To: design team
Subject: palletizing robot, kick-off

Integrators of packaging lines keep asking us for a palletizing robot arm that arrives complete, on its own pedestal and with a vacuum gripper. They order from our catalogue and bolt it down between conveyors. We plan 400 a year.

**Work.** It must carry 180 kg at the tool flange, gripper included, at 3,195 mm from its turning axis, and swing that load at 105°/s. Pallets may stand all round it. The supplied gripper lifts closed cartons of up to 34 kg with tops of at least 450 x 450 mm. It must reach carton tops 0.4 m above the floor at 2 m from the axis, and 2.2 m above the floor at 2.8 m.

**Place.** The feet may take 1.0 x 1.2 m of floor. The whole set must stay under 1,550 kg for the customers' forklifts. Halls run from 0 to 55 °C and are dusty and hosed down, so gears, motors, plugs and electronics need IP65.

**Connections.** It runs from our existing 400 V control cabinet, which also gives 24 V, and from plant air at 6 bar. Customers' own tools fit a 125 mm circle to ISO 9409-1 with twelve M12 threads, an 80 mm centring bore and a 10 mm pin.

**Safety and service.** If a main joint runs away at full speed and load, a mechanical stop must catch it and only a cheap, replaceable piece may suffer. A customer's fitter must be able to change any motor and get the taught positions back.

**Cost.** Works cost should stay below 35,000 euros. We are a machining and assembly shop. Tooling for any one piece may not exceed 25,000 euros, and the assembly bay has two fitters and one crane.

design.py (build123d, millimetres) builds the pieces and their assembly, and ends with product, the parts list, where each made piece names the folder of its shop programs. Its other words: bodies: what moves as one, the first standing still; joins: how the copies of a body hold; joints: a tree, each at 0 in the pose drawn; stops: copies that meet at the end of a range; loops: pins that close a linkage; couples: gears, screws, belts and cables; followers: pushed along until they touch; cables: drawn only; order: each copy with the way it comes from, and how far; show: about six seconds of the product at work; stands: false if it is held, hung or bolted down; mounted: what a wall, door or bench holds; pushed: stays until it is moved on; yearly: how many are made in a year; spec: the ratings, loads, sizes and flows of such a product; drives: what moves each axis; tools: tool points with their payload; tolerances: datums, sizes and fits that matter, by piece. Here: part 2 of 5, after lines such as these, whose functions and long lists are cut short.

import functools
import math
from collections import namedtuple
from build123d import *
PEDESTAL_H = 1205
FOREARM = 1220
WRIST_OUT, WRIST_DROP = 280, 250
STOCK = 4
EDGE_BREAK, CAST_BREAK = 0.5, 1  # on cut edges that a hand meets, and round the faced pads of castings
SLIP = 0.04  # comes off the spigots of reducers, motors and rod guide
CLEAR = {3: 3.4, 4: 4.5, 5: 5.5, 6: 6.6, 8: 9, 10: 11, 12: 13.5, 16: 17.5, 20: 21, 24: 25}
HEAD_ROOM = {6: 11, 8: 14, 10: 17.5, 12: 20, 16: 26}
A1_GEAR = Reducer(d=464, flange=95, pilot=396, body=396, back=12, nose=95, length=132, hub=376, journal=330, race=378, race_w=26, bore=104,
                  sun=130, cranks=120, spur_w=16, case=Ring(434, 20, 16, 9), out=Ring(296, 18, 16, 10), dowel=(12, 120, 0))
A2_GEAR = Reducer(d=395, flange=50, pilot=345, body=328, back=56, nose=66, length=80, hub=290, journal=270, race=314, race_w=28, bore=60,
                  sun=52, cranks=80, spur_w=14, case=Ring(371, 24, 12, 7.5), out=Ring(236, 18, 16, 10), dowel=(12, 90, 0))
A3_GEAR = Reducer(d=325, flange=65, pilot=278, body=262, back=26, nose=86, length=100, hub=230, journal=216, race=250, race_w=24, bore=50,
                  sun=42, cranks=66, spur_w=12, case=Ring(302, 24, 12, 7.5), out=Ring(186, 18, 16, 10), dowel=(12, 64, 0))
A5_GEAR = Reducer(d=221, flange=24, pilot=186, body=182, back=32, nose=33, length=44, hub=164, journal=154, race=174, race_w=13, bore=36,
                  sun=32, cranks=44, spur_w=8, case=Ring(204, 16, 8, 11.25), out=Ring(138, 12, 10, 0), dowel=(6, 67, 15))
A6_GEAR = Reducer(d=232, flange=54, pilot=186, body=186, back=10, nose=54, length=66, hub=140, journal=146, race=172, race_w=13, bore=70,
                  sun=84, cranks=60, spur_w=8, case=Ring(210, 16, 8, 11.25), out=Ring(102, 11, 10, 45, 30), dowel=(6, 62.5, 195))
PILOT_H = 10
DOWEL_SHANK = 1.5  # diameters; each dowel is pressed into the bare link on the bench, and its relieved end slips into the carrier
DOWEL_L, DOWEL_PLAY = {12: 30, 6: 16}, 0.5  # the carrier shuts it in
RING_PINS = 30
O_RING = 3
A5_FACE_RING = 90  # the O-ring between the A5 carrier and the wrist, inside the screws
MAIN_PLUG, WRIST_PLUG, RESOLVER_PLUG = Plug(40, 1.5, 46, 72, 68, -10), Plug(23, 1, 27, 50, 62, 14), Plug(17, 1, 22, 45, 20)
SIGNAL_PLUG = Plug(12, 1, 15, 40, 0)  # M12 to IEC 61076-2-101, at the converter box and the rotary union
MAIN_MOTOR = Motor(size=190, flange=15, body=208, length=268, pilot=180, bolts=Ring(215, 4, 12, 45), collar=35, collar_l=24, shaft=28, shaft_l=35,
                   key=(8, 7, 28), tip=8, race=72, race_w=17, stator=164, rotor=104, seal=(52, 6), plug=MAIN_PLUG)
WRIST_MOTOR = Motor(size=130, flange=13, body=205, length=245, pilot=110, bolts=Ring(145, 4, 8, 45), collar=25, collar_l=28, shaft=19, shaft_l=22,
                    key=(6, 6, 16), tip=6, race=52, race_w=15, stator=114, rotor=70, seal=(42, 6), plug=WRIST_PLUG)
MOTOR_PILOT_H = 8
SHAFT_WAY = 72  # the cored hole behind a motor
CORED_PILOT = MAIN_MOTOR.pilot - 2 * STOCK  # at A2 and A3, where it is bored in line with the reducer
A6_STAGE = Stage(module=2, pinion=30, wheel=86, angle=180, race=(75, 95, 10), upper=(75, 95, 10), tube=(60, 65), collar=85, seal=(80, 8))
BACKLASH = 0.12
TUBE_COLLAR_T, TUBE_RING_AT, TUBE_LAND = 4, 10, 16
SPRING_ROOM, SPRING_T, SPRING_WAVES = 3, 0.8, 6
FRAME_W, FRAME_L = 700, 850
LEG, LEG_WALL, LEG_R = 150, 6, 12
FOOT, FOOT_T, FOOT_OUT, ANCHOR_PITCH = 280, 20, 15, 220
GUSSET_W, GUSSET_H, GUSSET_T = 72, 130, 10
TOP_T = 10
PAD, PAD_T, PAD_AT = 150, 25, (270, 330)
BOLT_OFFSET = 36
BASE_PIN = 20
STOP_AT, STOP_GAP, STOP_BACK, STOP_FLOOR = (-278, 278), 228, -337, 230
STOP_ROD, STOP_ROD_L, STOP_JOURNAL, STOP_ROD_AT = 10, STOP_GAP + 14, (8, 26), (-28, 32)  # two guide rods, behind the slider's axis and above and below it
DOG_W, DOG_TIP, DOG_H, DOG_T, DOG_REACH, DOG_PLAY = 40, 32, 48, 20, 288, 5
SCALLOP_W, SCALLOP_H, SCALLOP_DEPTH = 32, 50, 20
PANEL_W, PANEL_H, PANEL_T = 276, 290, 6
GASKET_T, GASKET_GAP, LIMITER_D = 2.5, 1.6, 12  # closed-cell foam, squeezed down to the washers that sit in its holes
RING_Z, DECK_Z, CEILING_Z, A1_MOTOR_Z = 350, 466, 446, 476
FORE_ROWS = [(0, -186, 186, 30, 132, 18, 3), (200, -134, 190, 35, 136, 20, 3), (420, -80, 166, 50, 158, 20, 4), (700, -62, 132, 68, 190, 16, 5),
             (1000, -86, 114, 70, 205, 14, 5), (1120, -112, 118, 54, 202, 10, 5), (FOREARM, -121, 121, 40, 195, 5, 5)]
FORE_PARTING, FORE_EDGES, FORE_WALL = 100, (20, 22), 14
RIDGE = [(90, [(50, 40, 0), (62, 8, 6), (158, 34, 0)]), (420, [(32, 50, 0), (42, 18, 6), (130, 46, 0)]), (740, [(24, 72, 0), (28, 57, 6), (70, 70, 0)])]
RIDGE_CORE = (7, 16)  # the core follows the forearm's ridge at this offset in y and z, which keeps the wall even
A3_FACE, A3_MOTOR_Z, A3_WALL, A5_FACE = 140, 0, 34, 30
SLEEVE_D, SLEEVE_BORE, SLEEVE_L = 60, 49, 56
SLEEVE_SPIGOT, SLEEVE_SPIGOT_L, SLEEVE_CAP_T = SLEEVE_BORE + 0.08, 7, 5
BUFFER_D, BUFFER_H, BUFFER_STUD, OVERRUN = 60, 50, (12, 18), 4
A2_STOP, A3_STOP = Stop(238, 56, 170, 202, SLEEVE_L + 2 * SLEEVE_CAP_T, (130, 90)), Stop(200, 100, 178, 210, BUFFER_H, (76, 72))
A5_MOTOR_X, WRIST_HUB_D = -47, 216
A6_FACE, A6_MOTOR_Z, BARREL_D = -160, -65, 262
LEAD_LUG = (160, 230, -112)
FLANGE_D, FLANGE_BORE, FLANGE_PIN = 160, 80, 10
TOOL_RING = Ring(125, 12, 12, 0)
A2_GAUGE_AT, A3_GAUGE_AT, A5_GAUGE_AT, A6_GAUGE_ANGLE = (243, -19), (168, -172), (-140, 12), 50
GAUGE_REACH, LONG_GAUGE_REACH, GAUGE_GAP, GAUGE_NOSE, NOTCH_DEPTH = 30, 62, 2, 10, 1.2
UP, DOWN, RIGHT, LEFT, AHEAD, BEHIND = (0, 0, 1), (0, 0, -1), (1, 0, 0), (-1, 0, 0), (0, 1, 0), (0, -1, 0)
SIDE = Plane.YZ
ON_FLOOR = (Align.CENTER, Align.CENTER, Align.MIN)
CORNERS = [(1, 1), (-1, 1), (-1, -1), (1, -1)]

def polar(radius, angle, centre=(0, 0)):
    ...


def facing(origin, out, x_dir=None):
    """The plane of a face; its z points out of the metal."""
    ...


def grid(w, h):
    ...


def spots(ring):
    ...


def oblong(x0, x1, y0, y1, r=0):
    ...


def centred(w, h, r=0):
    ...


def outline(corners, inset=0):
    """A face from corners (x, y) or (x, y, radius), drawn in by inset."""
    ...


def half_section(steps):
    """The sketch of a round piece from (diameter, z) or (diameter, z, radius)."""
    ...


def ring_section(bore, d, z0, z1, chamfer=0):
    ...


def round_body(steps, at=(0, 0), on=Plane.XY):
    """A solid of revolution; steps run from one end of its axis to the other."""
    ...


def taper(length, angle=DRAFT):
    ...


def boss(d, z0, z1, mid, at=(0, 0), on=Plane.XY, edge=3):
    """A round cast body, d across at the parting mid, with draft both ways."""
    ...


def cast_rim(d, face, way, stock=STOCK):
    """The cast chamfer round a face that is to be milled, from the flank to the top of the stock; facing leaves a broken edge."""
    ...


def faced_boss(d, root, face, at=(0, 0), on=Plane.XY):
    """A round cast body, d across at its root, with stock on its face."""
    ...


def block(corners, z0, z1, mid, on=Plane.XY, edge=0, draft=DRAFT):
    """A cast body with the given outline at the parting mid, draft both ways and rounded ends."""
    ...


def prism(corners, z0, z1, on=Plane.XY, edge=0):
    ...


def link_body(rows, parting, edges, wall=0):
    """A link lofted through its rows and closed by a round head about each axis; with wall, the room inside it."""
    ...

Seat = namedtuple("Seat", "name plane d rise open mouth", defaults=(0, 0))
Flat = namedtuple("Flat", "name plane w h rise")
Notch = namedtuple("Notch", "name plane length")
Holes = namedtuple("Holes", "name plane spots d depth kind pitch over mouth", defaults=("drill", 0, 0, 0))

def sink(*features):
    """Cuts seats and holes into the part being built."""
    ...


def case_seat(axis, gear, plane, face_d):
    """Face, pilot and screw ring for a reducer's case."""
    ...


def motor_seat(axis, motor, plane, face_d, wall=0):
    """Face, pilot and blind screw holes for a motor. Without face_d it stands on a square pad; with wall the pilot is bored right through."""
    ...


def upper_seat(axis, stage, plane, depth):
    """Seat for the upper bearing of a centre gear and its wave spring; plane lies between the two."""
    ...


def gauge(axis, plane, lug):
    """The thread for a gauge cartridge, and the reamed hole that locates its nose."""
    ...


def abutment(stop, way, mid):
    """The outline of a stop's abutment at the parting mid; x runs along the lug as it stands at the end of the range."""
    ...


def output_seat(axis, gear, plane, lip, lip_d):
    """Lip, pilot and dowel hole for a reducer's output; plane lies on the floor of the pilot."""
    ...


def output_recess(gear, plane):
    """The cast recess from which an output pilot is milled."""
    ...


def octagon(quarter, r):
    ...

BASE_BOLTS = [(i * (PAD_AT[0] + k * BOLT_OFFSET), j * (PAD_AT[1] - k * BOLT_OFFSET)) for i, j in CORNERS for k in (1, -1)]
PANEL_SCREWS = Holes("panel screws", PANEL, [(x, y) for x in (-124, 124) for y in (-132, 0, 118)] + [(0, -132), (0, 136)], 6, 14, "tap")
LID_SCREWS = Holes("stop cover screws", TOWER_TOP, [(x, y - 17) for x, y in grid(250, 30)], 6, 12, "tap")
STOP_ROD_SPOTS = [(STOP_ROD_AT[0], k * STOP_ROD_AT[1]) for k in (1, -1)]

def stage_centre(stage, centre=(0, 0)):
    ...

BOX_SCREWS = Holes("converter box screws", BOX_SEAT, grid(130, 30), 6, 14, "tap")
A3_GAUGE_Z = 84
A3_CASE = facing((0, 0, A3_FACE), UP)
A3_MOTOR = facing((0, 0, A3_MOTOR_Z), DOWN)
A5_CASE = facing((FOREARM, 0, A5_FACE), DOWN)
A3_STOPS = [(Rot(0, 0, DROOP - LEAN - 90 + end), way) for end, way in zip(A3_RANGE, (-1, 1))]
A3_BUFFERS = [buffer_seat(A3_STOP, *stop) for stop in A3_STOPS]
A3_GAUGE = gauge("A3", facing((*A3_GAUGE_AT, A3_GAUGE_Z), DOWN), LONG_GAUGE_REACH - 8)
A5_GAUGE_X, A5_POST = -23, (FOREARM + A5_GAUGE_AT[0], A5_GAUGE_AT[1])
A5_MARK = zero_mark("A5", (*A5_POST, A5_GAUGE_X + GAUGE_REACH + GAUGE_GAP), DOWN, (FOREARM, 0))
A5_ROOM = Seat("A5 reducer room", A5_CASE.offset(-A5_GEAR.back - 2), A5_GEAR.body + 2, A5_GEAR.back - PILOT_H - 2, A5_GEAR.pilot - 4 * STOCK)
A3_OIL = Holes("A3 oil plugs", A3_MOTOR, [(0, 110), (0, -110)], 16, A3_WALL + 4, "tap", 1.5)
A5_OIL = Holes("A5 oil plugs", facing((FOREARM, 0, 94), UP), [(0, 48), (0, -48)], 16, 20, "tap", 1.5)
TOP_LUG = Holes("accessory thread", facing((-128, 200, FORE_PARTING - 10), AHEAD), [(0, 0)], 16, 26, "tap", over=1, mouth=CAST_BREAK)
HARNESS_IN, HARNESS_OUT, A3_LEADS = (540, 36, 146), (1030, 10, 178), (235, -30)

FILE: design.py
HARNESS_WAY, LEAD_WAY, LEAD_BORE = centred(130, 80, 38), (62, 70), MAIN_PLUG.d + 6  # every way of the harness passes its plugs
FORE_CLAMP = Holes("harness holder", facing((FOREARM - 98, 10, 210), UP), [(0, 0)], 8, 20, "tap")
FORE_FEATURES = [*case_seat("A3", A3_GEAR, A3_CASE, A3_GEAR.d + 15), *motor_seat("A3", MAIN_MOTOR, A3_MOTOR, 280, A3_WALL), *case_seat("A5", A5_GEAR, A5_CASE, A5_GEAR.d + 15),
                 A5_ROOM, *A3_BUFFERS, *A3_GAUGE, *A5_MARK, A3_OIL, A5_OIL, TOP_LUG, FORE_CLAMP]


@functools.cache
def forearm_skin():
    with BuildPart() as skin:
        add(link_body(FORE_ROWS, FORE_PARTING, FORE_EDGES))
        add(round_body([(262, A3_MOTOR_Z - STOCK, 3), (330, 50)]))
        add(faced_boss(A3_GEAR.d + 9, FORE_PARTING + 10, A3_FACE))
        add(round_body([*cast_rim(A5_GEAR.d + 5, A5_FACE, -1)[::-1], (A5_GEAR.d + 10, 80)], (FOREARM, 0)))
        loft([SIDE.offset(x) * outline(corners) for x, corners in RIDGE])
        add([frame * block(abutment(A3_STOP, way, FORE_PARTING), FORE_PARTING - 16, A3_STOP.top, FORE_PARTING, edge=3) for frame, way in A3_STOPS])
        add(block([(-170, -20), (-234, 106, 8), (-190, 140, 8), (-120, 110)], 78, 128, FORE_PARTING, edge=5))  # web of the rear stop
        add(block([(-150, 60), (-50, 140), (-98, 200, 8), (-158, 200, 8)], 60, 122, FORE_PARTING, edge=5))
        add(block([(140, -110), (142, -198, 20), (190, -198, 20), (260, -100)], A3_GAUGE_Z, 118, FORE_PARTING, edge=3))
        add(boss(36, FORE_PARTING, A3_GAUGE_Z + LONG_GAUGE_REACH - 8, FORE_PARTING, A3_GAUGE_AT))
        add(faced_boss(32, 75, A5_MARK[0].plane.origin.Z, A5_POST))
        add(boss(32, 185, FORE_CLAMP.plane.origin.Z, 185, tuple(FORE_CLAMP.plane.origin)[:2], edge=2))
    return skin.part


@functools.cache
def forearm_cores():
    """The dry room with its harness ways, and the oil rooms of A3 and A5"""
    with BuildPart() as room:
        add(link_body(FORE_ROWS, FORE_PARTING, FORE_EDGES, FORE_WALL))
        loft([SIDE.offset(x) * (Pos(*RIDGE_CORE) * outline([*corners, (corners[1][0], FORE_PARTING)])) for x, corners in RIDGE])
        add(round_body([(376, 0), (376, 200)]), mode=Mode.SUBTRACT)
        add(A3_STOPS[1][0] * prism(abutment(A3_STOP, 1, FORE_PARTING), FORE_PARTING + 8, 200, edge=6), mode=Mode.SUBTRACT)
        add(round_body([(310, 0), (250, A5_OIL.plane.origin.Z, 10)], (FOREARM, 0)), mode=Mode.SUBTRACT)
        add([Pos(*p) * block(HARNESS_WAY, 0, 100, 0) for p in (HARNESS_IN, HARNESS_OUT)])
        add(boss(140, 150, 260, 150, (FOREARM, 0)))
        add(boss(LEAD_WAY[0], -20, LEAD_WAY[1], LEAD_WAY[1], A3_LEADS))
    mouth3, mouth5 = A3_GEAR.pilot - 2 * STOCK, A5_GEAR.pilot - 2 * STOCK
    floor = A3_MOTOR_Z + A3_WALL
    a3_room = round_body([(CORED_PILOT - 4, -40), (CORED_PILOT, floor), (306, floor, 14), (322, 98, 8), (mouth3, 104, 8), (mouth3, A3_FACE + STOCK), (mouth3 - 4, 200)])
    a5_room = round_body([(mouth5 - 4, -30), (mouth5, A5_FACE - STOCK), (mouth5, 78, 8)], (FOREARM, 0))
    return [room.part, a3_room, a5_room]


def make_forearm():
    with BuildPart() as arm:
        add(forearm_skin())
        add(forearm_cores(), mode=Mode.SUBTRACT)
        sink(*FORE_FEATURES)
    return arm.part


# ---------------------------------------------------------------- wrist

A6_AT = (0, WRIST_OUT)
A5_OUT = facing((A5_FACE - A5_GEAR.length, 0, 0), RIGHT)
A5_MOTOR = facing((A5_MOTOR_X, 0, 0), LEFT, UP)
A6_CASE = facing((*A6_AT, A6_FACE), DOWN)
A6_MOTOR = facing((*stage_centre(A6_STAGE, A6_AT), A6_MOTOR_Z), UP, BEHIND)
# Twelve M10 at 35 kN hold 4,300 N m by friction, and their washers press the aluminium with 160 MPa.
A5_HEADS = Holes("A5 screw heads", facing((A5_MOTOR_X, 0, 0), LEFT), spots(A5_GEAR.out), 21, 13)
A5_OUT_SCREWS = Holes("A5 output screws", A5_HEADS.plane.offset(-A5_HEADS.depth), A5_HEADS.spots, CLEAR[10], 24)
A6_SEAL = Seat("A6 tube seal", facing((*A6_AT, A6_MOTOR_Z - 3 - A6_STAGE.seal[1]), UP), A6_STAGE.seal[0], A6_STAGE.seal[1] + 8, 64)
A6_OIL = Holes("A6 oil plugs", facing((*A6_AT, A6_MOTOR_Z - 3), UP), [polar(84, 0), polar(84, 100)], 16, 22, "tap", 1.5)
A6_CEILING_Z, A6_GAUGE_Z = A6_MOTOR_Z - 23, A6_MOTOR_Z + 12
A6_UPPER = facing((*A6_AT, A6_CEILING_Z + 7), DOWN)
A5_GAUGE = gauge("A5", facing((A5_GAUGE_X, *A5_GAUGE_AT), LEFT), GAUGE_REACH - 8)
A6_GAUGE_R = A6_STAGE.tube[1] / 2 + GAUGE_GAP + GAUGE_REACH
A6_GAUGE = gauge("A6", facing((*polar(A6_GAUGE_R, A6_GAUGE_ANGLE, A6_AT), A6_GAUGE_Z), (*polar(1, A6_GAUGE_ANGLE), 0), (*polar(1, A6_GAUGE_ANGLE + 90), 0)), GAUGE_REACH - 8)
LEAD_CLAMP = Holes("lead clamp", facing(LEAD_LUG, RIGHT), [(0, 0)], 8, 16, "tap")
WRIST_LEADS = -40  # the side of the A6 axis from which the harness comes
WRIST_CLAMP = Holes("harness holder", A6_OIL.plane, [polar(104, WRIST_LEADS)], 8, 11, "tap")
UNION_ARM = 62
UNION_SCREW = Holes("torque arm screw", A6_OIL.plane, [(0, -UNION_ARM)], 5, 11, "tap")
A5_WALL = A5_OUT.origin.X - A5_MOTOR_X
A5_WAY = Seat("A5 shaft way", A5_MOTOR.offset(-A5_WALL - 1), SHAFT_WAY + 2 * STOCK, A5_WALL + 1, SHAFT_WAY - 8)
WRIST_LIP = 5
WRIST_PARTING, WRIST_PAD_Z = A6_FACE + 11, A6_MOTOR_Z - 17
WRIST_FEATURES = [*output_seat("A5", A5_GEAR, A5_OUT, WRIST_LIP, 190), *motor_seat("A5", WRIST_MOTOR, A5_MOTOR, 177), A5_WAY, A5_HEADS, A5_OUT_SCREWS,
                  *case_seat("A6", A6_GEAR, A6_CASE, A6_GEAR.d + 16), *motor_seat("A6", WRIST_MOTOR, A6_MOTOR, 0), A6_SEAL,
                  upper_seat("A6", A6_STAGE, A6_UPPER, A6_UPPER.origin.Z - A6_CEILING_Z), A6_OIL, *A5_GAUGE, *A6_GAUGE, WRIST_CLAMP, LEAD_CLAMP, UNION_SCREW]
# The neck from the A5 hub to the barrel: y, then left and right at its foot, its foot, left and right at its top, its top
NECK_ROWS = [(-50, -42, -17, -88, -40, -17, 40), (20, -52, -15, -122, -40, -17, 90), (90, -76, -15, -144, -41, -17, 46), (150, -106, -10, -153, -56, -14, -14),
             (215, -130, 0, -156, -84, -36, -50), (290, -136, -20, -156, -112, -60, -72)]


@functools.cache
def wrist_skin():
    top = A6_MOTOR_Z - 3
    with BuildPart() as skin:
        loft([Plane.XZ.offset(-y) * outline([(a, low, 8), (b, low, 8), (d, high, 8), (c, high, 8)]) for y, a, b, low, c, d, high in NECK_ROWS])
        add(block(centred(WRIST_MOTOR.size + 22, WRIST_MOTOR.size + 22, 16), -5, 60, 60, A6_MOTOR), mode=Mode.SUBTRACT)
        add(round_body([(WRIST_HUB_D - 14, A5_MOTOR_X + 3, 8), (WRIST_HUB_D, A5_OUT.origin.X + 1, 4)], on=SIDE))
        add(round_body([(230, A5_MOTOR_X - 90), (178, A5_MOTOR_X - STOCK + 1)], on=SIDE), mode=Mode.SUBTRACT)
        add(round_body([*cast_rim(175, A5_MOTOR_X, -1)[::-1], (182, A5_OUT.origin.X + WRIST_LIP + STOCK)], on=SIDE))
        add(output_recess(A5_GEAR, A5_OUT), mode=Mode.SUBTRACT)
        add(round_body([(SHAFT_WAY, -80), (SHAFT_WAY, 0)], on=SIDE), mode=Mode.SUBTRACT)
        add(round_body([*cast_rim(A6_GEAR.d + 3, A6_FACE, -1)[::-1], (A6_GEAR.d + 4, A6_FACE + 2), (BARREL_D - 1, A6_FACE + 2, 6), (BARREL_D, WRIST_PARTING), (BARREL_D - 5, top, 8)], A6_AT))
        pad = WRIST_MOTOR.size + 4
        loft([A6_MOTOR.offset(z - A6_MOTOR_Z) * (Pos(0, inward) * outline(centred(w, w, r))) for z, inward, w, r in
              ((A6_FACE + 8, 14, 80, 36), (WRIST_PAD_Z, 0, pad + 2, 15), *((z, 0, w, 14 - (pad - w) / 2) for w, z in cast_rim(pad, A6_MOTOR_Z, 1)))], ruled=True)
        add(Pos(0, *A5_GAUGE_AT) * prism([(48, 28), (-17, 16, 16), (-17, -16, 16), (48, -36)], A5_GAUGE_X, -6, SIDE, 2))
        add(boss(26, -10, A5_GAUGE_X + GAUGE_REACH - 8, -10, A5_GAUGE_AT, SIDE, 2))
        add(A6_GAUGE[0].plane * prism([(-18, -22), (18, -22), (16, 15, 12), (-16, 15, 12)], 8 - GAUGE_REACH, 0))
        x, y, z = LEAD_LUG
        add(prism([(100, WRIST_PARTING), (x, z - 18, 6), (x, z + 18, 6), (100, top - 4)], -y - 18, -y + 18, Plane.XZ, 3))
    return skin.part


@functools.cache
def wrist_cores():
    """The A6 gear room"""
    mouth = A6_GEAR.pilot - 6
    with BuildPart() as room:
        add(round_body([(mouth - 4, A6_FACE - 50), (mouth, A6_FACE - STOCK), (mouth, A6_FACE + 30, 4), (230, A6_FACE + 32, 8), (230, A6_CEILING_Z, 8),
                        (A6_STAGE.tube[1] + 7, A6_CEILING_Z), (A6_STAGE.tube[1] + 3, A6_MOTOR_Z + 35)], A6_AT))
        add(round_body([(36, A6_MOTOR_Z - 65, 4), (SHAFT_WAY, A6_MOTOR_Z - 56, 4), (SHAFT_WAY, A6_MOTOR_Z + STOCK), (SHAFT_WAY - 3, A6_MOTOR_Z + 35)], stage_centre(A6_STAGE, A6_AT)))
        add(prism([(-52, 118, 8), (-28, 118, 8), (-24, 220, 8), (-92, 220, 8)], A6_FACE + 36, A6_MOTOR_Z - 26, edge=6))
    return [room.part]


def make_wrist_housing():
    with BuildPart() as wrist:
        add(wrist_skin())
        add(wrist_cores(), mode=Mode.SUBTRACT)
        sink(*WRIST_FEATURES)
    return wrist.part


# ---------------------------------------------------------------- bearings, seals and screws

def closed(steps):
    return [(0, steps[0][1]), *steps, (0, steps[-1][1])]


def make_turned(steps, *features):
    with BuildPart() as piece:
        revolve(half_section(steps), Axis.Z)
        sink(*features)
    return piece.part


def make_ring(bore, d, z0, z1, chamfer=0):
    with BuildPart() as ring:
        revolve(ring_section(bore, d, z0, z1, chamfer), Axis.Z)
    return ring.part


def make_race(bore, d, width, outer):
    """One ring of a bearing; the rolling elements are the ridge on the inner one"""
    mid, rise = (bore + d) / 2 - (0 if outer else 0.1), (d - bore) / 8
    back = d if outer else bore
    return make_turned([(back, 0), (mid - rise, 0), (mid - rise, 0.2 * width), (mid + rise, 0.35 * width), (mid + rise, 0.65 * width),
                        (mid - rise, 0.8 * width), (mid - rise, width), (back, width)])


def make_lip_seal(bore, d, width, stretch=0.01):
    """Drawn free: the shaft stretches the lip."""
    lip, free = (d - bore) / 4, (1 - stretch) * bore
    return make_turned([(free, 0), (bore + lip, 0), (bore + lip, 0.6 * width), (d - lip, 0.6 * width), (d - lip, 0), (d, 0), (d, width), (bore + 1, width), (free, 0.4 * width)])


def make_o_ring(bore, cord):
    with BuildPart() as ring:
        Torus((bore + cord) / 2, cord / 2)
    return ring.part


def groove(d, z, way=1, cord=O_RING, inside=False):
    """The steps of an O-ring groove about z in a face of diameter d; it squeezes the cord by a fifth."""
    floor, half = d + 1.6 * cord * (1 if inside else -1), way * 2 * cord / 3
    return [(d, z - half), (floor, z - half), (floor, z + half), (d, z + half)]


def hex_socket(across, top, depth):
    with BuildSketch(Plane.XY.offset(top)) as socket:
        RegularPolygon(across / 2, 6, major_radius=False)
    extrude(socket.sketch, -depth, mode=Mode.SUBTRACT)


def hexagon(across, z0, z1):
    with BuildSketch(Plane.XY.offset(z0)) as flats:
        RegularPolygon(across / 2, 6, major_radius=False)
    extrude(flats.sketch, z1 - z0)


@functools.cache
def make_cap_screw(d, length):
    head, key = {3: (5.5, 2.5), 4: (7, 3), 5: (8.5, 4), 6: (10, 5), 8: (13, 6), 10: (16, 8), 12: (18, 10), 16: (24, 14), 20: (30, 17)}[d]
    with BuildPart() as screw:
        revolve(half_section([(0, -length), (d - 1, -length), (d, 0.5 - length), (d, 0), (head, 0), (head, 0.9 * d), (head - 0.2 * d, d), (0, d)]), Axis.Z)
        hex_socket(key, d, 0.55 * d)
    return screw.part


def make_hex_bolt(d, length, across, head):
    with BuildPart() as bolt:
        revolve(half_section([(0, -length), (d - 1.2, -length), (d, 0.6 - length), (d, 0), (0, 0)]), Axis.Z)
        hexagon(across, 0, head)
    return bolt.part


def make_dowel(d, length):
    return make_ring(0, d, 0, length, d / 10)

def make_diamond_pin(d, length, shank):
    """Clocks a piece about its pilot or round pin: the end that stands out is relieved toward it."""
    with BuildPart() as pin:
        revolve(half_section([(0, 0), (0.8 * d, 0), (1.002 * d, d / 10), (1.002 * d, shank), (d - 0.25, shank), (d - 0.25, length - d / 10), (0.8 * d, length), (0, length)]), Axis.Z)
        for k in (1, -1):
            extrude(Pos(0, 0, shank) * outline([(k * d / 3, 0), (k * d / 20, d), (k * d, d), (k * d, -d), (k * d / 20, -d)]), length, mode=Mode.SUBTRACT)
    return pin.part


def make_circlip(d, thickness):
    with BuildPart() as clip:
        revolve(ring_section(d - 10, d, 0, thickness), Axis.Z, 335)
    return clip.part


def make_wave_spring(stage):
    """Bears on the outer ring of a centre gear's upper bearing; its crests are drawn 0.2 into what they press."""
    bore, d, _ = stage.upper
    swing, count = (SPRING_ROOM - SPRING_T) / 2 + 0.2, 8 * SPRING_WAVES
    wave = lambda r, z: Edge.make_spline([(*polar(r, 360 * k / count), z + swing * math.cos(k * math.pi / 4)) for k in range(count)], periodic=True)
    radii = {-1: (bore + d) / 4 + 1, 1: d / 2 - 0.5}
    edges = [wave(radii[i], (SPRING_ROOM + j * SPRING_T) / 2) for i, j in CORNERS]
    with BuildPart() as spring:
        add(Solid(Shell([Face.make_surface_from_curves(a, b) for a, b in zip(edges, edges[1:] + edges[:1])])).fix())
    return spring.part


SERRATED_T, EARTH_WASHER_T, EARTH_NUT_H = 0.8, 1.6, 6.8


def make_serrated_washer():
    """Its teeth are drawn pressed flat"""
    with BuildPart() as washer:
        with BuildSketch():
            Circle(7.5)
            Circle(4.2, mode=Mode.SUBTRACT)
            with PolarLocations(7.5, 12):
                Rectangle(3, 0.8, mode=Mode.SUBTRACT)
        extrude(amount=SERRATED_T)
    return washer.part


def make_headless(d, z0, z1):
    """A set screw, or an oil plug that seals in its thread; the taper of the plug is left out"""
    with BuildPart() as plug:
        revolve(ring_section(0, d, z0, z1, 0.5), Axis.Z)
        hex_socket(d / 2, z1, min(0.6 * d, 5))
    return plug.part


def make_grease_nipple():
    with BuildPart() as nipple:
        revolve(half_section([(0, -5.5), (6, -5.5), (6, 2), (4.5, 5), (4.5, 7), (6.5, 8), (4.5, 11), (0, 11)]), Axis.Z)
        hexagon(7, 1, 4)
    return nipple.part


def make_gauge_cartridge(reach):
    """Guides its pin to within 4 of the tip; its screw cap is drawn with it"""
    nose = GAUGE_NOSE - 0.02
    return make_turned([(4, 4 - reach), (nose - 1, 4 - reach), (nose, 5 - reach), (nose, -10), (12, -10), (12, 0), (26, 0), (26, 16, 5), (0, 16), (0, 13), (8, 13), (8, -4), (4, -4)])


def make_gauge_pin(reach):
    """Hardened, with a stroke of 5.5; the spring that holds it back is left out"""
    return make_turned([(0, -reach), (3.99, 3.5 - reach), (3.99, 10), (7.8, 10), (7.8, 13), (0, 13)])


def make_buffer():
    """Polyurethane cast on a steel plate with a stud, as one piece"""
    d, length = BUFFER_STUD
    return make_turned([(0, -length), (d - 1, -length), (d, 0.5 - length), (d, 0), (BUFFER_D, 0), (BUFFER_D, 4), (BUFFER_D - 2, 4), (BUFFER_D - 2, 5), (BUFFER_D, 6),
                        (BUFFER_D, BUFFER_H, 6), (0, BUFFER_H)])


SLEEVE_INSIDE = [(SLEEVE_BORE + 1, 0), (SLEEVE_BORE, 0.5), (SLEEVE_BORE, SLEEVE_L - 0.5), (SLEEVE_BORE + 1, SLEEVE_L)]
SLEEVE_CAP = [(SLEEVE_D - 2, -SLEEVE_CAP_T), (SLEEVE_D, 1 - SLEEVE_CAP_T), (SLEEVE_D, 0), (SLEEVE_SPIGOT, 0), (SLEEVE_SPIGOT, SLEEVE_SPIGOT_L - 0.5), (SLEEVE_SPIGOT - 1, SLEEVE_SPIGOT_L)]
SLEEVE_CAP_THREAD = Holes("stud", Plane.XY.offset(SLEEVE_SPIGOT_L), [(0, 0)], BUFFER_STUD[0], SLEEVE_SPIGOT_L + SLEEVE_CAP_T, "tap")


def make_crush_sleeve():
    return make_turned([*SLEEVE_INSIDE, (SLEEVE_D, SLEEVE_L), (SLEEVE_D, 0)])


def make_sleeve_cap():
    """Pressed into each end of an A2 sleeve: one carries the stud, and a key reaches that through the other"""
    return make_turned(closed(SLEEVE_CAP), SLEEVE_CAP_THREAD)


# ---------------------------------------------------------------- reducers but for their cases

def reducer_levels(gear):
    """Where the rear bearing, the two cycloid discs, the front bearing and the seal begin."""
    seal = gear.nose - round(gear.race_w / 2)
    front, discs = seal - gear.race_w, gear.race_w - gear.back
    return -gear.back, discs, (discs + front) / 2, front, seal


def drain(gear):
    """The plug at the lowest point of an upright reducer, just over its output seal"""
    r = gear.d / 2 - SCALLOP_DEPTH * (gear is A1_GEAR)
    return Holes("drain plug", facing((r, 0, reducer_levels(gear)[4] - 6), RIGHT), [(0, 0)], 16, r - gear.race / 2, "tap", 1.5)


def make_reducer_case(gear):
    """The ring pins, and with them the lobes of the discs, are drawn fewer and larger"""
    rear, discs, _, front, seal = reducer_levels(gear)
    pilot, pins = gear.pilot - SLIP, gear.race - 5
    back = [(gear.body, rear), (gear.body, -PILOT_H), (pilot - 2, -PILOT_H)] if gear.body < gear.pilot else [(pilot - 2, rear)]
    nose = [(gear.pilot, gear.flange), (gear.pilot, gear.nose)] if gear.nose > gear.flange else []
    with BuildPart() as case:
        revolve(half_section([(gear.race, rear), *back, (pilot, 1 - PILOT_H), *groove(pilot, -PILOT_H / 2), (pilot, 0), (gear.d - 3, 0), (gear.d, 1.5), (gear.d, gear.flange - 1),
                              (gear.d - 2, gear.flange), *nose, (gear.race, gear.nose), (gear.race, front), (pins, front), (pins, discs), (gear.race, discs)]), Axis.Z)
        with Locations((0, 0, discs + 1)), PolarLocations(pins / 2, RING_PINS):
            Cylinder(gear.race / 60, front - discs - 2, align=ON_FLOOR)
        with Locations(*spots(gear.case)):
            Cylinder(CLEAR[gear.case.thread] / 2, gear.flange, align=ON_FLOOR, mode=Mode.SUBTRACT)
        if gear is A1_GEAR:
            with Locations((0, 0, gear.flange)), PolarLocations(gear.d / 2, gear.case.count):
                Box(2 * SCALLOP_DEPTH, SCALLOP_W, 2 * SCALLOP_H, mode=Mode.SUBTRACT)
            with Locations((0, -gear.d / 2, gear.flange)):
                Box(DOG_W + 0.2, 2 * SCALLOP_DEPTH, 2 * SCALLOP_H, mode=Mode.SUBTRACT)  # pocket of the stop dog
        if gear in (A1_GEAR, A6_GEAR):
            revolve(ring_section(0, gear.race + 6, seal - 3, seal + 1), Axis.Z, mode=Mode.SUBTRACT)  # gutter to the drain
            sink(drain(gear))
    return case.part


def carrier_holes(gear):
    face, (d, radius, angle) = Plane.XY.offset(gear.length), gear.dowel
    return Holes("output screws", face, spots(gear.out), gear.out.thread, 1.5 * gear.out.thread + 6, "tap"), Holes("dowel", face, [polar(radius, angle)], d, DOWEL_L[d] - DOWEL_SHANK * d + DOWEL_PLAY)


# A pin in the A6 carrier and a slot in the tube's collar clock the zero notch to the flange
COLLAR_SEAT = TUBE_COLLAR_T + 0.3
TUBE_PIN_D, TUBE_PIN_R = 4, 39.5
TUBE_PIN = Holes("tube pin", Plane.XY.offset(A6_GEAR.length - COLLAR_SEAT), [polar(TUBE_PIN_R, -A6_GAUGE_ANGLE)], TUBE_PIN_D, 6)


def make_reducer_carrier(gear, stage=None):
    rear, discs, _, front, _ = reducer_levels(gear)
    hub, crank_d, way = gear.hub - SLIP, round(gear.cranks / 4), 0 if gear in (A2_GEAR, A3_GEAR) else gear.bore
    with BuildPart() as carrier:
        revolve(ring_section(gear.bore, gear.journal, rear, discs), Axis.Z)
        with Locations((0, 0, discs)), PolarLocations(gear.cranks, 3, 60):
            Cylinder(crank_d * 0.8, front - discs, align=ON_FLOOR)
        revolve(half_section([(way, front), (gear.journal, front), (gear.journal, gear.nose + 2), (hub, gear.nose + 2), (hub, gear.length - 1), (hub - 2, gear.length),
                              (way, gear.length)]), Axis.Z)
        with Locations((0, 0, rear)), PolarLocations(gear.cranks, 3):
            Cylinder(crank_d / 2, front + 4 - rear, align=ON_FLOOR, mode=Mode.SUBTRACT)
        sink(*carrier_holes(gear))
        if stage:
            revolve(ring_section(0, stage.race[1], rear, rear + stage.race[2]), Axis.Z, mode=Mode.SUBTRACT)
            revolve(ring_section(0, stage.race[1] - 6, rear, rear + stage.race[2] + 1), Axis.Z, mode=Mode.SUBTRACT)
            revolve(ring_section(0, stage.collar, gear.length - COLLAR_SEAT, gear.length), Axis.Z, mode=Mode.SUBTRACT)
        if gear is A6_GEAR:
            sink(TUBE_PIN)
        if gear is A5_GEAR:
            revolve(ring_section(A5_FACE_RING - 4, A5_FACE_RING + 4, gear.length - 0.8 * O_RING, gear.length), Axis.Z, mode=Mode.SUBTRACT)
    return carrier.part


def make_cycloid_disc(gear):
    """Lobed disc, drawn on the centre of its orbit"""
    _, first, second, _, _ = reducer_levels(gear)
    radius, crank_d = gear.race / 2 - gear.race / 60 - 3.5, round(gear.cranks / 4)
    with BuildPart() as disc:
        with BuildSketch():
            Circle(radius)
            with PolarLocations(radius * 1.06, RING_PINS - 1):
                Circle(radius * 0.1, mode=Mode.SUBTRACT)
            Circle(gear.bore / 2 + 2, mode=Mode.SUBTRACT)
            with PolarLocations(gear.cranks, 3):
                Circle(crank_d * 0.8, mode=Mode.SUBTRACT)
            with PolarLocations(gear.cranks, 3, 60):
                Circle(crank_d * 0.8 + 2, mode=Mode.SUBTRACT)
        extrude(amount=second - first - 1)
    return disc.part


def make_crankshaft(gear):
    """Crank with its spur gear; the eccentrics are drawn centred and the teeth left out"""
    rear, discs, _, front, _ = reducer_levels(gear)
    d, spur = round(gear.cranks / 4), 2 * gear.cranks - gear.sun - 1
    return make_turned([(0, rear - gear.spur_w), (spur, rear - gear.spur_w), (spur, rear - 1), (d, rear - 1), (d, discs), (1.6 * d, discs), (1.6 * d, front), (d, front),
                        (d, front + 3), (0, front + 3)])


def keyway_floor(motor):
    return motor.shaft / 2 + motor.key[1] / 2 - 0.2


def keyway(motor, z0, z1):
    add(prism(oblong(0, keyway_floor(motor), -motor.key[0] / 2, motor.key[0] / 2), z0, z1), mode=Mode.SUBTRACT)


def make_input_gear(gear, motor, length):
    """The sun of a coaxial reducer, from the collar of the motor's shaft; its teeth are left out"""
    floor = motor.shaft_l + 1
    with BuildPart() as sun:
        revolve(half_section([(motor.shaft, 0), (gear.sun, 0), (gear.sun, length), (HEAD_ROOM[motor.tip], length),
                              (HEAD_ROOM[motor.tip], floor + 8), (CLEAR[motor.tip], floor + 8), (CLEAR[motor.tip], floor), (motor.shaft, floor)]), Axis.Z)
        keyway(motor, 0, floor)
    return sun.part


def teeth(module, count):
    """The outline of an involute gear with a tooth on +x."""
    pitch_r = module * count / 2
    base_r, tip_r, root_r = pitch_r * math.cos(math.radians(20)), pitch_r + module, pitch_r - 1.25 * module
    involute = lambda r: math.tan(math.acos(base_r / r)) - math.acos(base_r / r)
    half = lambda r: math.degrees((math.pi * module / 2 - BACKLASH) / (2 * pitch_r) + involute(pitch_r) - involute(max(r, base_r)))
    foot = max(base_r, root_r)
    radii, edges = [foot + (tip_r - foot) * f for f in (0, 0.15, 0.5, 1)], []
    for k in range(count):
        at = k * 360 / count
        for way in (-1, 1):
            edges.append(Edge.make_spline([Vector(polar(r, at + way * half(r))) for r in radii]))
            if foot > root_r:
                edges.append(Edge.make_line(polar(root_r, at + way * half(foot)), polar(foot, at + way * half(foot))))
        edges.append(Edge.make_line(polar(tip_r, at - half(tip_r)), polar(tip_r, at + half(tip_r))))
        edges.append(Edge.make_line(polar(root_r, at + half(root_r)), polar(root_r, at + 360 / count - half(root_r))))
    return Face(Wire(edges))


def make_centre_gear(gear, stage, wheel_z, wheel_w, end):
    """Wheel and sun in one, with a journal at each end, in the frame of the reducer."""
    rear, bore = -gear.back, stage.tube[1] + 3
    with BuildPart() as centre:
        extrude(Pos(0, 0, wheel_z) * teeth(stage.module, stage.wheel), wheel_w, dir=UP)
        revolve(half_section([(0, wheel_z), (gear.sun, wheel_z), (gear.sun, rear - 1), (stage.race[0] + 6, rear - 1), (stage.race[0] + 6, rear), (stage.race[0], rear),
                              (stage.race[0], rear + stage.race[2]), (0, rear + stage.race[2])]), Axis.Z)
        journal, shoulder = stage.upper[0], end + stage.upper[2]
        revolve(half_section([(0, end), (journal, end), (journal, shoulder), (journal + 6, shoulder), (journal + 6, wheel_z), (0, wheel_z)]), Axis.Z)
        Hole(bore / 2)
    return centre.part


def make_pinion(stage, motor):
    """Keyed to the motor's shaft and drawn against its collar"""
    with BuildPart() as pinion:
        extrude(teeth(stage.module, stage.pinion), motor.shaft_l + 1, dir=UP)
        Hole(motor.shaft / 2)
        Cone(motor.shaft / 2 + 0.6, motor.shaft / 2, 0.6, align=ON_FLOOR, mode=Mode.SUBTRACT)
        keyway(motor, 0, motor.shaft_l + 1)
    return pinion.part


A1_TUBE_L = DECK_Z + 14 - (RING_Z - A1_GEAR.length)
A6_TUBE_OVER = 17  # above the gauge
A6_TUBE_L = A6_GAUGE_Z + A6_TUBE_OVER - (A6_FACE - A6_GEAR.length)
A6_NOTCH = Notch("A6 zero notch", facing((A6_STAGE.tube[1] / 2, 0, A6_TUBE_L - A6_TUBE_OVER / 2), RIGHT, UP), A6_TUBE_OVER + 8)
A6_SLOT = Flat("pin slot", facing((TUBE_PIN_R - 3, 0, TUBE_COLLAR_T / 2), RIGHT, UP), TUBE_COLLAR_T + 2, TUBE_PIN_D, 6.5)
PRESS = 0.1


def tube_profile(gear, stage, length):
    collar, land = stage.collar + PRESS, gear.bore - 0.1
    return [(collar, 0), (collar, TUBE_COLLAR_T - 1), (collar - 1, TUBE_COLLAR_T), (land, TUBE_COLLAR_T), (land, TUBE_LAND), (stage.tube[1], TUBE_LAND + 3),
            (stage.tube[1], length - 3), (stage.tube[1] - 2, length)]


def make_cable_tube(gear, stage, length, *features):
    """Keeps the oil from the cables: sealed in the carrier by an O-ring, pressed in by its collar and shut in by the next link"""
    profile = tube_profile(gear, stage, length)
    return make_turned([(stage.tube[0], 0), *profile[:4], *groove(profile[3][0], TUBE_RING_AT), *profile[4:], (stage.tube[0], length)], *features)


def make_tube_bush(stage):
    """Rounds the top edge of the A1 tube"""
    bore, d = stage.tube
    return make_turned([(bore - 4, -10), (bore - 1, -10), (bore + 0.4, -8), (bore + 0.4, 0), (d, 0), (d, 4, 1), (bore - 4, 4, 3)])


FLANGE_RECESS = 4
FLANGE_T = WRIST_DROP + A6_FACE - A6_GEAR.length
FLANGE_FACE, FLANGE_BACK = facing((0, 0, 0), DOWN), facing((0, 0, FLANGE_T), UP)
TOOL_SCREWS = Holes("tool screws", FLANGE_FACE, spots(TOOL_RING), 12, FLANGE_T, "tap")
TOOL_PIN = Holes("tool pin", FLANGE_FACE, [polar(TOOL_RING.circle / 2, 15)], FLANGE_PIN, 12, "ream")
# Eleven M10 at 35 kN hold 2,900 N m by friction, 1.4 times what the brake gives; the tool pin has the twelfth place.
FLANGE_HEADS = Holes("screw heads", FLANGE_FACE, spots(A6_GEAR.out), HEAD_ROOM[A6_GEAR.out.thread], A6_GEAR.out.thread + 1)
FLANGE_SCREWS = Holes("A6 output screws", FLANGE_FACE.offset(-FLANGE_HEADS.depth), FLANGE_HEADS.spots, CLEAR[A6_GEAR.out.thread], FLANGE_T - FLANGE_HEADS.depth)
FLANGE_DOWEL = output_seat("A6", A6_GEAR, FLANGE_BACK, 0, 0)[2]
FLANGE_OUTSIDE = [(FLANGE_D - 2, 0), (FLANGE_D, 1), (FLANGE_D, FLANGE_T + FLANGE_RECESS - 1), (FLANGE_D - 2, FLANGE_T + FLANGE_RECESS)]
FLANGE_FRONT_BORE = [(FLANGE_BORE + 1, 0), (FLANGE_BORE, 0.5), (FLANGE_BORE, 8), (A6_STAGE.tube[0], 8), (A6_STAGE.tube[0], FLANGE_T)]
FLANGE_BACK_BORE = [(A6_GEAR.hub, FLANGE_T), (A6_GEAR.hub, FLANGE_T + FLANGE_RECESS - 0.5), (A6_GEAR.hub + 1, FLANGE_T + FLANGE_RECESS)]


def make_tool_flange():
    with BuildPart() as flange:
        revolve(half_section(FLANGE_FRONT_BORE + FLANGE_BACK_BORE + FLANGE_OUTSIDE[::-1]), Axis.Z)
        sink(TOOL_SCREWS, TOOL_PIN, FLANGE_HEADS, FLANGE_SCREWS, FLANGE_DOWEL)
    return flange.part


# A rotary union with slip rings takes air and tool signals across A6, so that no lead twists; z from the top of the A6 tube
UNION_D, UNION_L, UNION_HUB, UNION_SKIRT, UNION_CAP, UNION_HEAD, UNION_SPINDLE = 54, 90, 78, 10, 6, 21, 30
UNION_ARM_T, UNION_FOOT = 1.5, A6_OIL.plane.origin.Z - A6_GAUGE_Z - A6_TUBE_OVER
UNION_SET_SCREWS = [Holes("set screw", facing((*polar(UNION_HUB / 2, a), -6), (*polar(1, a), 0)), [(0, 0)], 4, (UNION_HUB - A6_STAGE.tube[1]) / 2 + 0.5, "tap") for a in (0, 120)]
UNION_AIR, UNION_SOCKET = (Rot(0, 0, WRIST_LEADS) * facing((x, y, UNION_HEAD + 10), RIGHT).location for x, y in ((14, -10), (0, 10)))


def make_union_rotor():
    """Hangs in the A6 tube, and its hub is clamped on the tube's end."""
    hub_bore, bore = A6_STAGE.tube[1] + 0.1, UNION_SPINDLE + 0.1
    return make_turned([(0, -UNION_L), (UNION_D, -UNION_L, 2), (UNION_D, 0), (hub_bore, 0), (hub_bore, -UNION_SKIRT), (UNION_HUB, -UNION_SKIRT), (UNION_HUB, UNION_CAP, 2),
                        (bore, UNION_CAP), (bore, 20 - UNION_L), (0, 20 - UNION_L)], *UNION_SET_SCREWS)


def make_union_stator():
    """Carries the air fitting and the signal socket, and a springy torque arm that is screwed to the wrist."""
    knee, level, t = UNION_HUB / 2 + 8, UNION_CAP + 3, UNION_ARM_T
    arm = [(0, level), (-knee, level, t), (-knee, UNION_FOOT, 2 * t), (-UNION_ARM - 8, UNION_FOOT), (-UNION_ARM - 8, UNION_FOOT + t), (-knee - t, UNION_FOOT + t, t),
           (-knee - t, level + t, 2 * t), (0, level + t)]
    with BuildPart() as stator:
        revolve(half_section(closed([(UNION_SPINDLE, 21 - UNION_L), (UNION_SPINDLE, UNION_CAP + 1), (UNION_D, UNION_CAP + 1), (UNION_D, UNION_HEAD, 2)])), Axis.Z)
        add(prism(arm, -8, 8, SIDE))
        for port in (UNION_AIR, UNION_SOCKET):
            add(port * prism(oblong(-8.5, 8.5, -14, 8.5, 3), -18, 0))
        with Locations(UNION_SOCKET):
            Hole(SIGNAL_PLUG.thread / 2, 12)
        with Locations(*UNION_SCREW.spots):
            Hole(CLEAR[UNION_SCREW.d] / 2)
    return stator.part


# ---------------------------------------------------------------- motors

def motor_levels(motor):
    """Where the stator, the rear bearing, the brake and the resolver begin."""
    return motor.race_w + 14, motor.body - 42 - motor.race_w, motor.body - 38, motor.body + 6


def motor_sockets(motor):
    """The plugs for power with brake and for the resolver, each with the mouth of its socket."""
    return [(plug, Plane((motor.plug.aside, (motor.size + plug.d + 9) / 2, motor.body - plug.before), x_dir=AHEAD, z_dir=RIGHT).location) for plug in (motor.plug, RESOLVER_PLUG)]


def make_motor_housing(motor):
    stator, rear, brake, resolver = motor_levels(motor)
    half, pilot, (seal, seal_w) = motor.size / 2, motor.pilot - SLIP, motor.seal
    flat = (motor.bolts.circle / 2 - motor.bolts.thread) * math.sqrt(2) - half
    body = octagon(((half, flat), (flat, half)), 4)
    with BuildPart() as housing:
        extrude(outline(centred(motor.size, motor.size, motor.flange)), motor.flange)
        for z0, z1, inset in ((motor.flange, stator, 0), (stator, rear, 1.5), (rear, brake, 0), (brake, brake + 2, 2), (brake + 2, motor.body, 0)):
            extrude(Pos(0, 0, z0) * outline(body, inset), z1 - z0)
        add(block(octagon(((0.8 * half, 0.38 * half), (0.38 * half, 0.8 * half)), 14), motor.body, motor.length - 10, motor.body, edge=6))
        revolve(half_section([(0, motor.length - 10), (0.26 * motor.size, motor.length - 10), (0.24 * motor.size, motor.length, 3), (0, motor.length)]), Axis.Z)
        revolve(half_section([(0, -MOTOR_PILOT_H), (pilot - 1, -MOTOR_PILOT_H), (pilot, 0.5 - MOTOR_PILOT_H), *groove(pilot, -MOTOR_PILOT_H / 2), (pilot, 0), (0, 0)]), Axis.Z)
        with Locations((0, 0, motor.length - 10)), PolarLocations(0.6 * half, 4, 45):
            Cylinder(4.5, 4, align=ON_FLOOR)
        revolve(half_section([(0, -MOTOR_PILOT_H), (seal, -MOTOR_PILOT_H), (seal, seal_w - MOTOR_PILOT_H), (motor.collar + 1, seal_w - MOTOR_PILOT_H),
                              (motor.collar + 1, -1), (motor.race - 6, -1), (motor.race - 6, 0), (motor.race, 0),
                              (motor.race, motor.race_w), (motor.stator, motor.race_w), (motor.stator, rear), (motor.race, rear), (motor.race, brake), (motor.stator - 16, brake),
                              (motor.stator - 16, motor.body - 4), (52, motor.body - 4), (52, resolver + 19), (0, resolver + 19)]), Axis.Z, mode=Mode.SUBTRACT)
        with Locations(*spots(motor.bolts)):
            Cylinder(CLEAR[motor.bolts.thread] / 2, motor.flange, align=ON_FLOOR, mode=Mode.SUBTRACT)
        for plug, socket in motor_sockets(motor):
            with Locations(socket * Pos(-4, 0, -plug.thread - 4)):
                Box(plug.d + 11, plug.d + 3, plug.thread + 4, align=ON_FLOOR)
            with Locations(socket):
                Hole(plug.thread / 2, 12)
    return housing.part


def make_motor_stator(motor):
    stator, rear, _, _ = motor_levels(motor)
    bore, end = motor.rotor + 2, rear - 14
    return make_turned([(bore, stator), (bore + 8, stator), (bore + 8, stator - 11, 4), (motor.stator - 12, stator - 11, 4), (motor.stator - 12, stator), (motor.stator, stator),
                        (motor.stator, end), (motor.stator - 12, end), (motor.stator - 12, end + 11, 4), (bore + 8, end + 11, 4), (bore + 8, end), (bore, end)])


def shaft_thread(motor):
    return Holes("shaft screw", facing((0, 0, -motor.collar_l - motor.shaft_l), DOWN), [(0, 0)], motor.tip, 3 * motor.tip, "tap")


def key_place(motor):
    return Plane((motor.shaft / 2 - motor.key[1] / 2 - 0.5, 0, -motor.collar_l - motor.shaft_l / 2), x_dir=UP, z_dir=RIGHT).location


def make_key(motor):
    width, height, length = motor.key
    with BuildPart() as key:
        with BuildSketch():
            SlotOverall(length, width)
        extrude(amount=height)
    return key.part


def make_motor_rotor(motor):
    stator, rear, _, resolver = motor_levels(motor)
    tip, shoulder = -motor.collar_l - motor.shaft_l, motor.collar + 8
    with BuildPart() as rotor:
        revolve(half_section([(0, tip), (motor.shaft - 1, tip), (motor.shaft, tip + 0.5), (motor.shaft, -motor.collar_l), (motor.collar, -motor.collar_l), (motor.collar, motor.race_w),
                              (shoulder, motor.race_w), (shoulder, stator), (motor.rotor, stator), (motor.rotor, rear - 14), (shoulder, rear - 14), (shoulder, rear), (motor.collar, rear),
                              (motor.collar, resolver - 2), (20, resolver - 2), (20, resolver + 16), (0, resolver + 16)]), Axis.Z)
        add(key_place(motor) * make_key(motor), mode=Mode.SUBTRACT)
        sink(shaft_thread(motor))
    return rotor.part


def make_motor_plug(plug):
    """Its coupling nut is drawn as a thread on the plug"""
    thread, _, d, length = plug[:4]
    return make_turned([(0, -10), (thread, -10), (thread, 0), (d, 0), (d, 18), (d - 4, 20), (d - 4, length - 8), (0.65 * d, length), (0, length)])


# ---------------------------------------------------------------- pedestal

LEG_L = PEDESTAL_H - PAD_T - TOP_T - FOOT_T
LEG_AT = ((FRAME_W - LEG) / 2, (FRAME_L - LEG) / 2)
FOOT_SHAPE, ANCHOR_HOLE = centred(FOOT, FOOT, 8), 22
GUSSET_SHAPE = [(10, 0), (GUSSET_W, 0), (GUSSET_W, 22), (22, GUSSET_H), (0, GUSSET_H), (0, 10)]
TOP_SHAPE, TOP_WINDOW = centred(FRAME_W, FRAME_L, LEG_R), centred(FRAME_W - 2 * LEG - 16, FRAME_L - 2 * LEG - 56, 40)
PAD_TOP = Plane.XY.offset(PAD_T)
PAD_THREADS = Holes("holding-down bolts", PAD_TOP, [(k * BOLT_OFFSET, -k * BOLT_OFFSET) for k in (1, -1)], 24, PAD_T, "tap")
PAD_PIN = Holes("locating pin", PAD_TOP, [(0, 0)], BASE_PIN, PAD_T, "ream")


def make_box_tube(w, h, length):
    with BuildPart() as tube:
        Box(w, h, length, align=ON_FLOOR)
        chamfer(tube.faces().filter_by(Axis.Z).edges(), EDGE_BREAK)
        with BuildSketch():
            RectangleRounded(w, h, LEG_R)
            RectangleRounded(w - 2 * LEG_WALL, h - 2 * LEG_WALL, LEG_R - LEG_WALL, mode=Mode.SUBTRACT)
        extrude(amount=length, mode=Mode.INTERSECT)
        sink(tube_vent(h, length))
    return tube.part


def tube_vent(h, length):
    """Lets the air out while the tube is welded shut"""
    return Holes("vent", facing((0, -h / 2, length - 200), BEHIND), [(0, 0)], 6, LEG_WALL)


def make_plate(shape, thickness, holes=(), windows=()):
    """A laser-cut plate; holes are (diameter, places)."""
    with BuildPart() as plate:
        with BuildSketch():
            add(outline(shape))
            for window in windows:
                add(outline(window), mode=Mode.SUBTRACT)
            for d, where in holes:
                with Locations(*where):
                    Circle(d / 2, mode=Mode.SUBTRACT)
        extrude(amount=thickness)
    return plate.part


FOOT_PLATE = (FOOT_SHAPE, FOOT_T, [(ANCHOR_HOLE, grid(ANCHOR_PITCH, ANCHOR_PITCH))])
GUSSET = (GUSSET_SHAPE, GUSSET_T)
# Under the pads: room for the ends of the bolts, and the holes by which the plate is held while its edges are broken
TOP_HOLES = [Holes(name, Plane.XY.offset(TOP_T), where, d, TOP_T) for name, where, d in (("bolt ends", BASE_BOLTS, 30), ("tooling", grid(2 * PAD_AT[0], 2 * PAD_AT[1]), 8))]
TOP_PLATE = (TOP_SHAPE, TOP_T, [(holes.d, holes.spots) for holes in TOP_HOLES], [TOP_WINDOW])


def make_top_plate():
    with BuildPart() as plate:
        add(make_plate(TOP_SHAPE, TOP_T, windows=[TOP_WINDOW]))
        chamfer(plate.faces().filter_by(Axis.Z).edges(), EDGE_BREAK)
        sink(*TOP_HOLES)
    return plate.part


def make_pad():
    with BuildPart() as pad:
        Box(PAD, PAD, PAD_T, align=ON_FLOOR)
        chamfer(pad.faces().sort_by(Axis.Z)[-1].edges(), EDGE_BREAK)
        sink(PAD_THREADS, PAD_PIN)
    return pad.part


def make_anchor():
    """What stands above the floor of a chemical anchor: stud, washer and nut as one piece"""
    with BuildPart() as anchor:
        revolve(half_section([(0, -FOOT_T), (16, -FOOT_T), (16, 0), (36, 0), (36, 3), (16, 3), (16, 42), (0, 42)]), Axis.Z)
        hexagon(24, 3, 17)
    return anchor.part


# ---------------------------------------------------------------- A1 stop, connectors and converter box

# The trailing stop lets A1 turn more than once round: the dog pushes a slider along two rods, until that lies between dog and base, in line with the dog's tip.
# The slider is a crush sleeve between two plates. At its peak the rods carry nothing, the dog's nose has 650 MPa and its outer screws 43 kN of shear
DOG_SCREWS = range(13, 17)  # those of the A1 case that hold the dog
DOG_HOLES = Holes("case screws", Plane.XY, [(-y, -x) for x, y in (spots(A1_GEAR.case)[k] for k in DOG_SCREWS)], CLEAR[16], DOG_T)
DOG_FLANK = [(DOG_REACH, DOG_TIP / 2, 4), (240, DOG_W / 2, 40), (A1_GEAR.d / 2 - SCALLOP_DEPTH + 0.5, DOG_W / 2, 2)]
DOG_NOSE = [*DOG_FLANK, *((x, -y, r) for x, y, r in DOG_FLANK[::-1])]
DOG_HALF = [DOG_FLANK[0], (252, DOG_W / 2 - 1, 12), (*polar(244, 19), 100), (*polar(237, 32), 6), (*polar(198, 32), 4)]
DOG_FOOT = [*DOG_HALF, (232, 0, 185), *((x, -y, r) for x, y, r in DOG_HALF[::-1])]
STOP_BAR = [(STOP_JOURNAL[0] - 2, -STOP_JOURNAL[1]), (STOP_JOURNAL[0], 1 - STOP_JOURNAL[1]), (STOP_JOURNAL[0], 0), (STOP_ROD, 0), (STOP_ROD, STOP_ROD_L - 1), (STOP_ROD - 2, STOP_ROD_L)]
STOP_BUFFER_D, STOP_BUFFER_L, STOP_BUFFER_BACK = 25, 2, 7
SLIDER_T, SLIDER_SHAPE = 6, [(31, 23, 30), (-37, 44, 9), (-37, -44, 9), (31, -23, 30)]
SLIDER_HOLES = Holes("guide rods", Plane.XY, STOP_ROD_SPOTS, STOP_ROD + 0.5, SLIDER_T)
SLIDER_TRAVEL = STOP_GAP / 2 - STOP_BUFFER_L - SLIDER_T - SLEEVE_L / 2
COVER_T = 3
STOP_COVER = ([(-135, -47, 6), (135, -47, 6), (135, 26, 6), (108, 26, 6), (108, 47, 6), (-135, 47, 6)], COVER_T, [(CLEAR[6], LID_SCREWS.spots)])
POWER_AT, DATA_AT, TOOL_AT, AIR_AT = (84, 68), (36, -52), (36, -94), (-12, -52)  # the way below the hood stays free for its cable
# Each earth lead has its own stud, on spot faces that stay bare. The incoming earth goes under a second nut, so that fitting it loosens no inner bond
EARTH_AT, EARTH_SPOT = [(-56, -94), (-12, -94)], 0.3
EARTH_FACES = [Holes("earth spot faces", facing((0, 0, z), (0, 0, k)), [(x, k * y) for x, y in EARTH_AT], 20, EARTH_SPOT) for z, k in ((0, -1), (PANEL_T, 1))]
# Rectangular connector of size 24 B: cut-out 35 x 112, four M4 on 32 x 130
POWER_SCREWS = Holes("motor socket screws", facing((*POWER_AT, PANEL_T), UP), grid(32, 130), 4, PANEL_T, "tap")
POWER_WINDOW = [(x + POWER_AT[0], y + POWER_AT[1], r) for x, y, r in centred(35, 112, 3)]
CONNECTOR_PANEL = (centred(PANEL_W, PANEL_H, 8), PANEL_T, [(CLEAR[6], PANEL_SCREWS.spots), (21, [DATA_AT, TOOL_AT, AIR_AT]), (CLEAR[8], EARTH_AT)], [POWER_WINDOW])
LIMITER_HOLE = LIMITER_D - 0.4
PANEL_GASKET = (centred(PANEL_W, PANEL_H, 8), GASKET_T, [(LIMITER_HOLE, PANEL_SCREWS.spots)], [oblong(-108, 108, -118, 126, 8)])


def make_stop_dog():
    """Its nose is keyed in the front pocket of the A1 case, and its foot is clamped under four of the case screws."""
    with BuildPart() as dog:
        extrude(outline(DOG_FOOT), -DOG_T)
        extrude(outline(DOG_NOSE), DOG_H)
        sink(DOG_HOLES)
    return dog.part


def make_stop_rod():
    """A set screw holds its shoulder against the left wall of the pocket."""
    return make_turned(closed(STOP_BAR))


def make_stop_slider():
    """One of the two plates that are pressed into the A1 sleeve."""
    with BuildPart() as plate:
        extrude(outline(SLIDER_SHAPE), -SLIDER_T)
        Cylinder(SLEEVE_SPIGOT / 2, SLEEVE_SPIGOT_L, align=ON_FLOOR)
        sink(SLIDER_HOLES)
    return plate.part


def make_connector_panel():
    with BuildPart() as panel:
        add(make_plate(*CONNECTOR_PANEL))
        sink(POWER_SCREWS, *EARTH_FACES)
    return panel.part


SOCKET_FLANGE, SOCKET_H, HOOD_H, INSERT = 4, 29, 76, (34, 104, 30)


def make_motor_socket():
    with BuildPart() as socket:
        extrude(outline(centred(44, 140, 4)), SOCKET_FLANGE)
        extrude(outline(centred(42, 118, 5)), SOCKET_H)
        with Locations(*POWER_SCREWS.spots):
            Hole(CLEAR[4] / 2)
        with Locations((0, 0, SOCKET_H)):
            Box(*INSERT, mode=Mode.SUBTRACT)
    return socket.part


def make_motor_hood():
    with BuildPart() as hood:
        add(block(centred(44, 120, 8), SOCKET_H, SOCKET_H + HOOD_H, SOCKET_H, edge=5))
        with Locations((0, 0, SOCKET_H)):
            Box(*INSERT)
        add(round_body([(36, 50), (36, 74), (30, 84)], on=facing((0, 0, SOCKET_H + 48), BEHIND)))
    return hood.part


def make_connector_lever():
    """One of the two stirrups that lock the hood on its socket, drawn shut."""
    with BuildPart() as lever:
        add(prism([(26, 10, 5), (46, 10, 5), (78, 40, 3), (78, 54, 3), (62, 54, 5), (26, 26, 5)], -25, 25, SIDE))
        add(prism(oblong(-23, 23, 0, 76, 2), 0, 60), mode=Mode.SUBTRACT)
        add([round_body([(8, k * 21), (8, k * 27)], (37, 19), SIDE) for k in (1, -1)])
    return lever.part


LUG_T, LUG_L, LUG_AXIS = 1, 24, 5


def make_earth_lug():
    """A crimped ring terminal; its lead comes from +x."""
    with BuildPart() as lug:
        revolve(ring_section(8.4, 15, 0, LUG_T), Axis.Z)
        add(prism([(6, 0), (8, 0), (13, 2), (13, 2 + LUG_T), (8, LUG_T), (6, LUG_T)], -3, 3, Plane.XZ))
        add(prism(oblong(-4, 4, LUG_AXIS - 3.5, LUG_AXIS + 3.5, 0.8), 12, LUG_L, SIDE))
    return lug.part

def make_bulkhead(d, length):
    """A round socket or air coupling with its M20 thread."""
    with BuildPart() as fitting:
        revolve(half_section([(0, -14), (20, -14), (20, 0), (d, 0), (d, length, 2), (0, length)]), Axis.Z)
        hexagon(30, 0, 6)
    return fitting.part


def make_nut(d, across, height):
    with BuildPart() as nut:
        hexagon(across, 0, height)
        Hole(d / 2)
    return nut.part


def make_lock_nut(d, across, height):
    """A nut with a nylon ring in its collar."""
    with BuildPart() as nut:
        hexagon(across, 0, height)
        revolve(half_section(closed([(0.94 * across, height), (0.8 * across, height + 0.3 * d)])), Axis.Z)
        Hole(d / 2)
    return nut.part


BOX_L, BOX_W, BOX_H, BOX_WALL, BOX_FLOOR, BOX_DRAFT, LID_T = 184, 112, 142, 6, 8, 1.5, 5
BOARD_L, BOARD_W, BOARD_T, SPACER_H = 136, 76, 1.6, 12
BOX_BOTTOM = facing((0, 0, 0), DOWN)
BOX_FIXING = Holes("fixing screws", BOX_BOTTOM, BOX_SCREWS.spots, CLEAR[6], BOX_FLOOR)
BOARD_SCREWS = Holes("board spacers", BOX_BOTTOM, grid(BOARD_L - 10, BOARD_W - 10), 3, BOX_FLOOR, "tap")
BOX_LID_SCREWS = Holes("lid screws", Plane.XY.offset(BOX_H), grid(BOX_L - 18, BOX_W - 18), 6, 14, "tap")
ENTRY_Z, BOX_SOCKET_H = 110, 8
ENTRIES, SPARE_ENTRIES = (Holes("cable entries", facing((k * (BOX_L / 2 - taper(BOX_H - ENTRY_Z, BOX_DRAFT)), 0, ENTRY_Z), (k, 0, -taper(1, BOX_DRAFT)), AHEAD),
                                [(x, y) for y in (-15, 15) for x in (-25, 0, 25)], 16, BOX_WALL + 4, "tap", 1.5) for k in (1, -1))
BOARD_PLUGS = [(-40, -30), (-40, 30), (-4, 30), (32, -30), (-4, -30), (32, 30)]  # one for each socket
DATA_ENTRY = 2
BOX_LID = (centred(BOX_L, BOX_W, 10), LID_T, [(CLEAR[6], BOX_LID_SCREWS.spots)])


def box_room():
    """The inside of the converter box, with a post in each corner."""
    x, y, post = BOX_L / 2 - BOX_WALL, BOX_W / 2 - BOX_WALL, 13
    quarter = [(x, y - post, 5), (x - post, y - post, 4), (x - post, y, 5)]
    return [(i * a, j * b, r) for i, j in CORNERS for a, b, r in quarter[::i * j]]


BOX_GASKET = (BOX_LID[0], GASKET_T, [(LIMITER_HOLE, BOX_LID_SCREWS.spots)], [box_room()])
FOOT_GASKET = (centred(160, 82, 6), GASKET_T, [(LIMITER_HOLE, BOX_SCREWS.spots)], [centred(100, 50, 6)])  # shuts the holes in the floor of the box
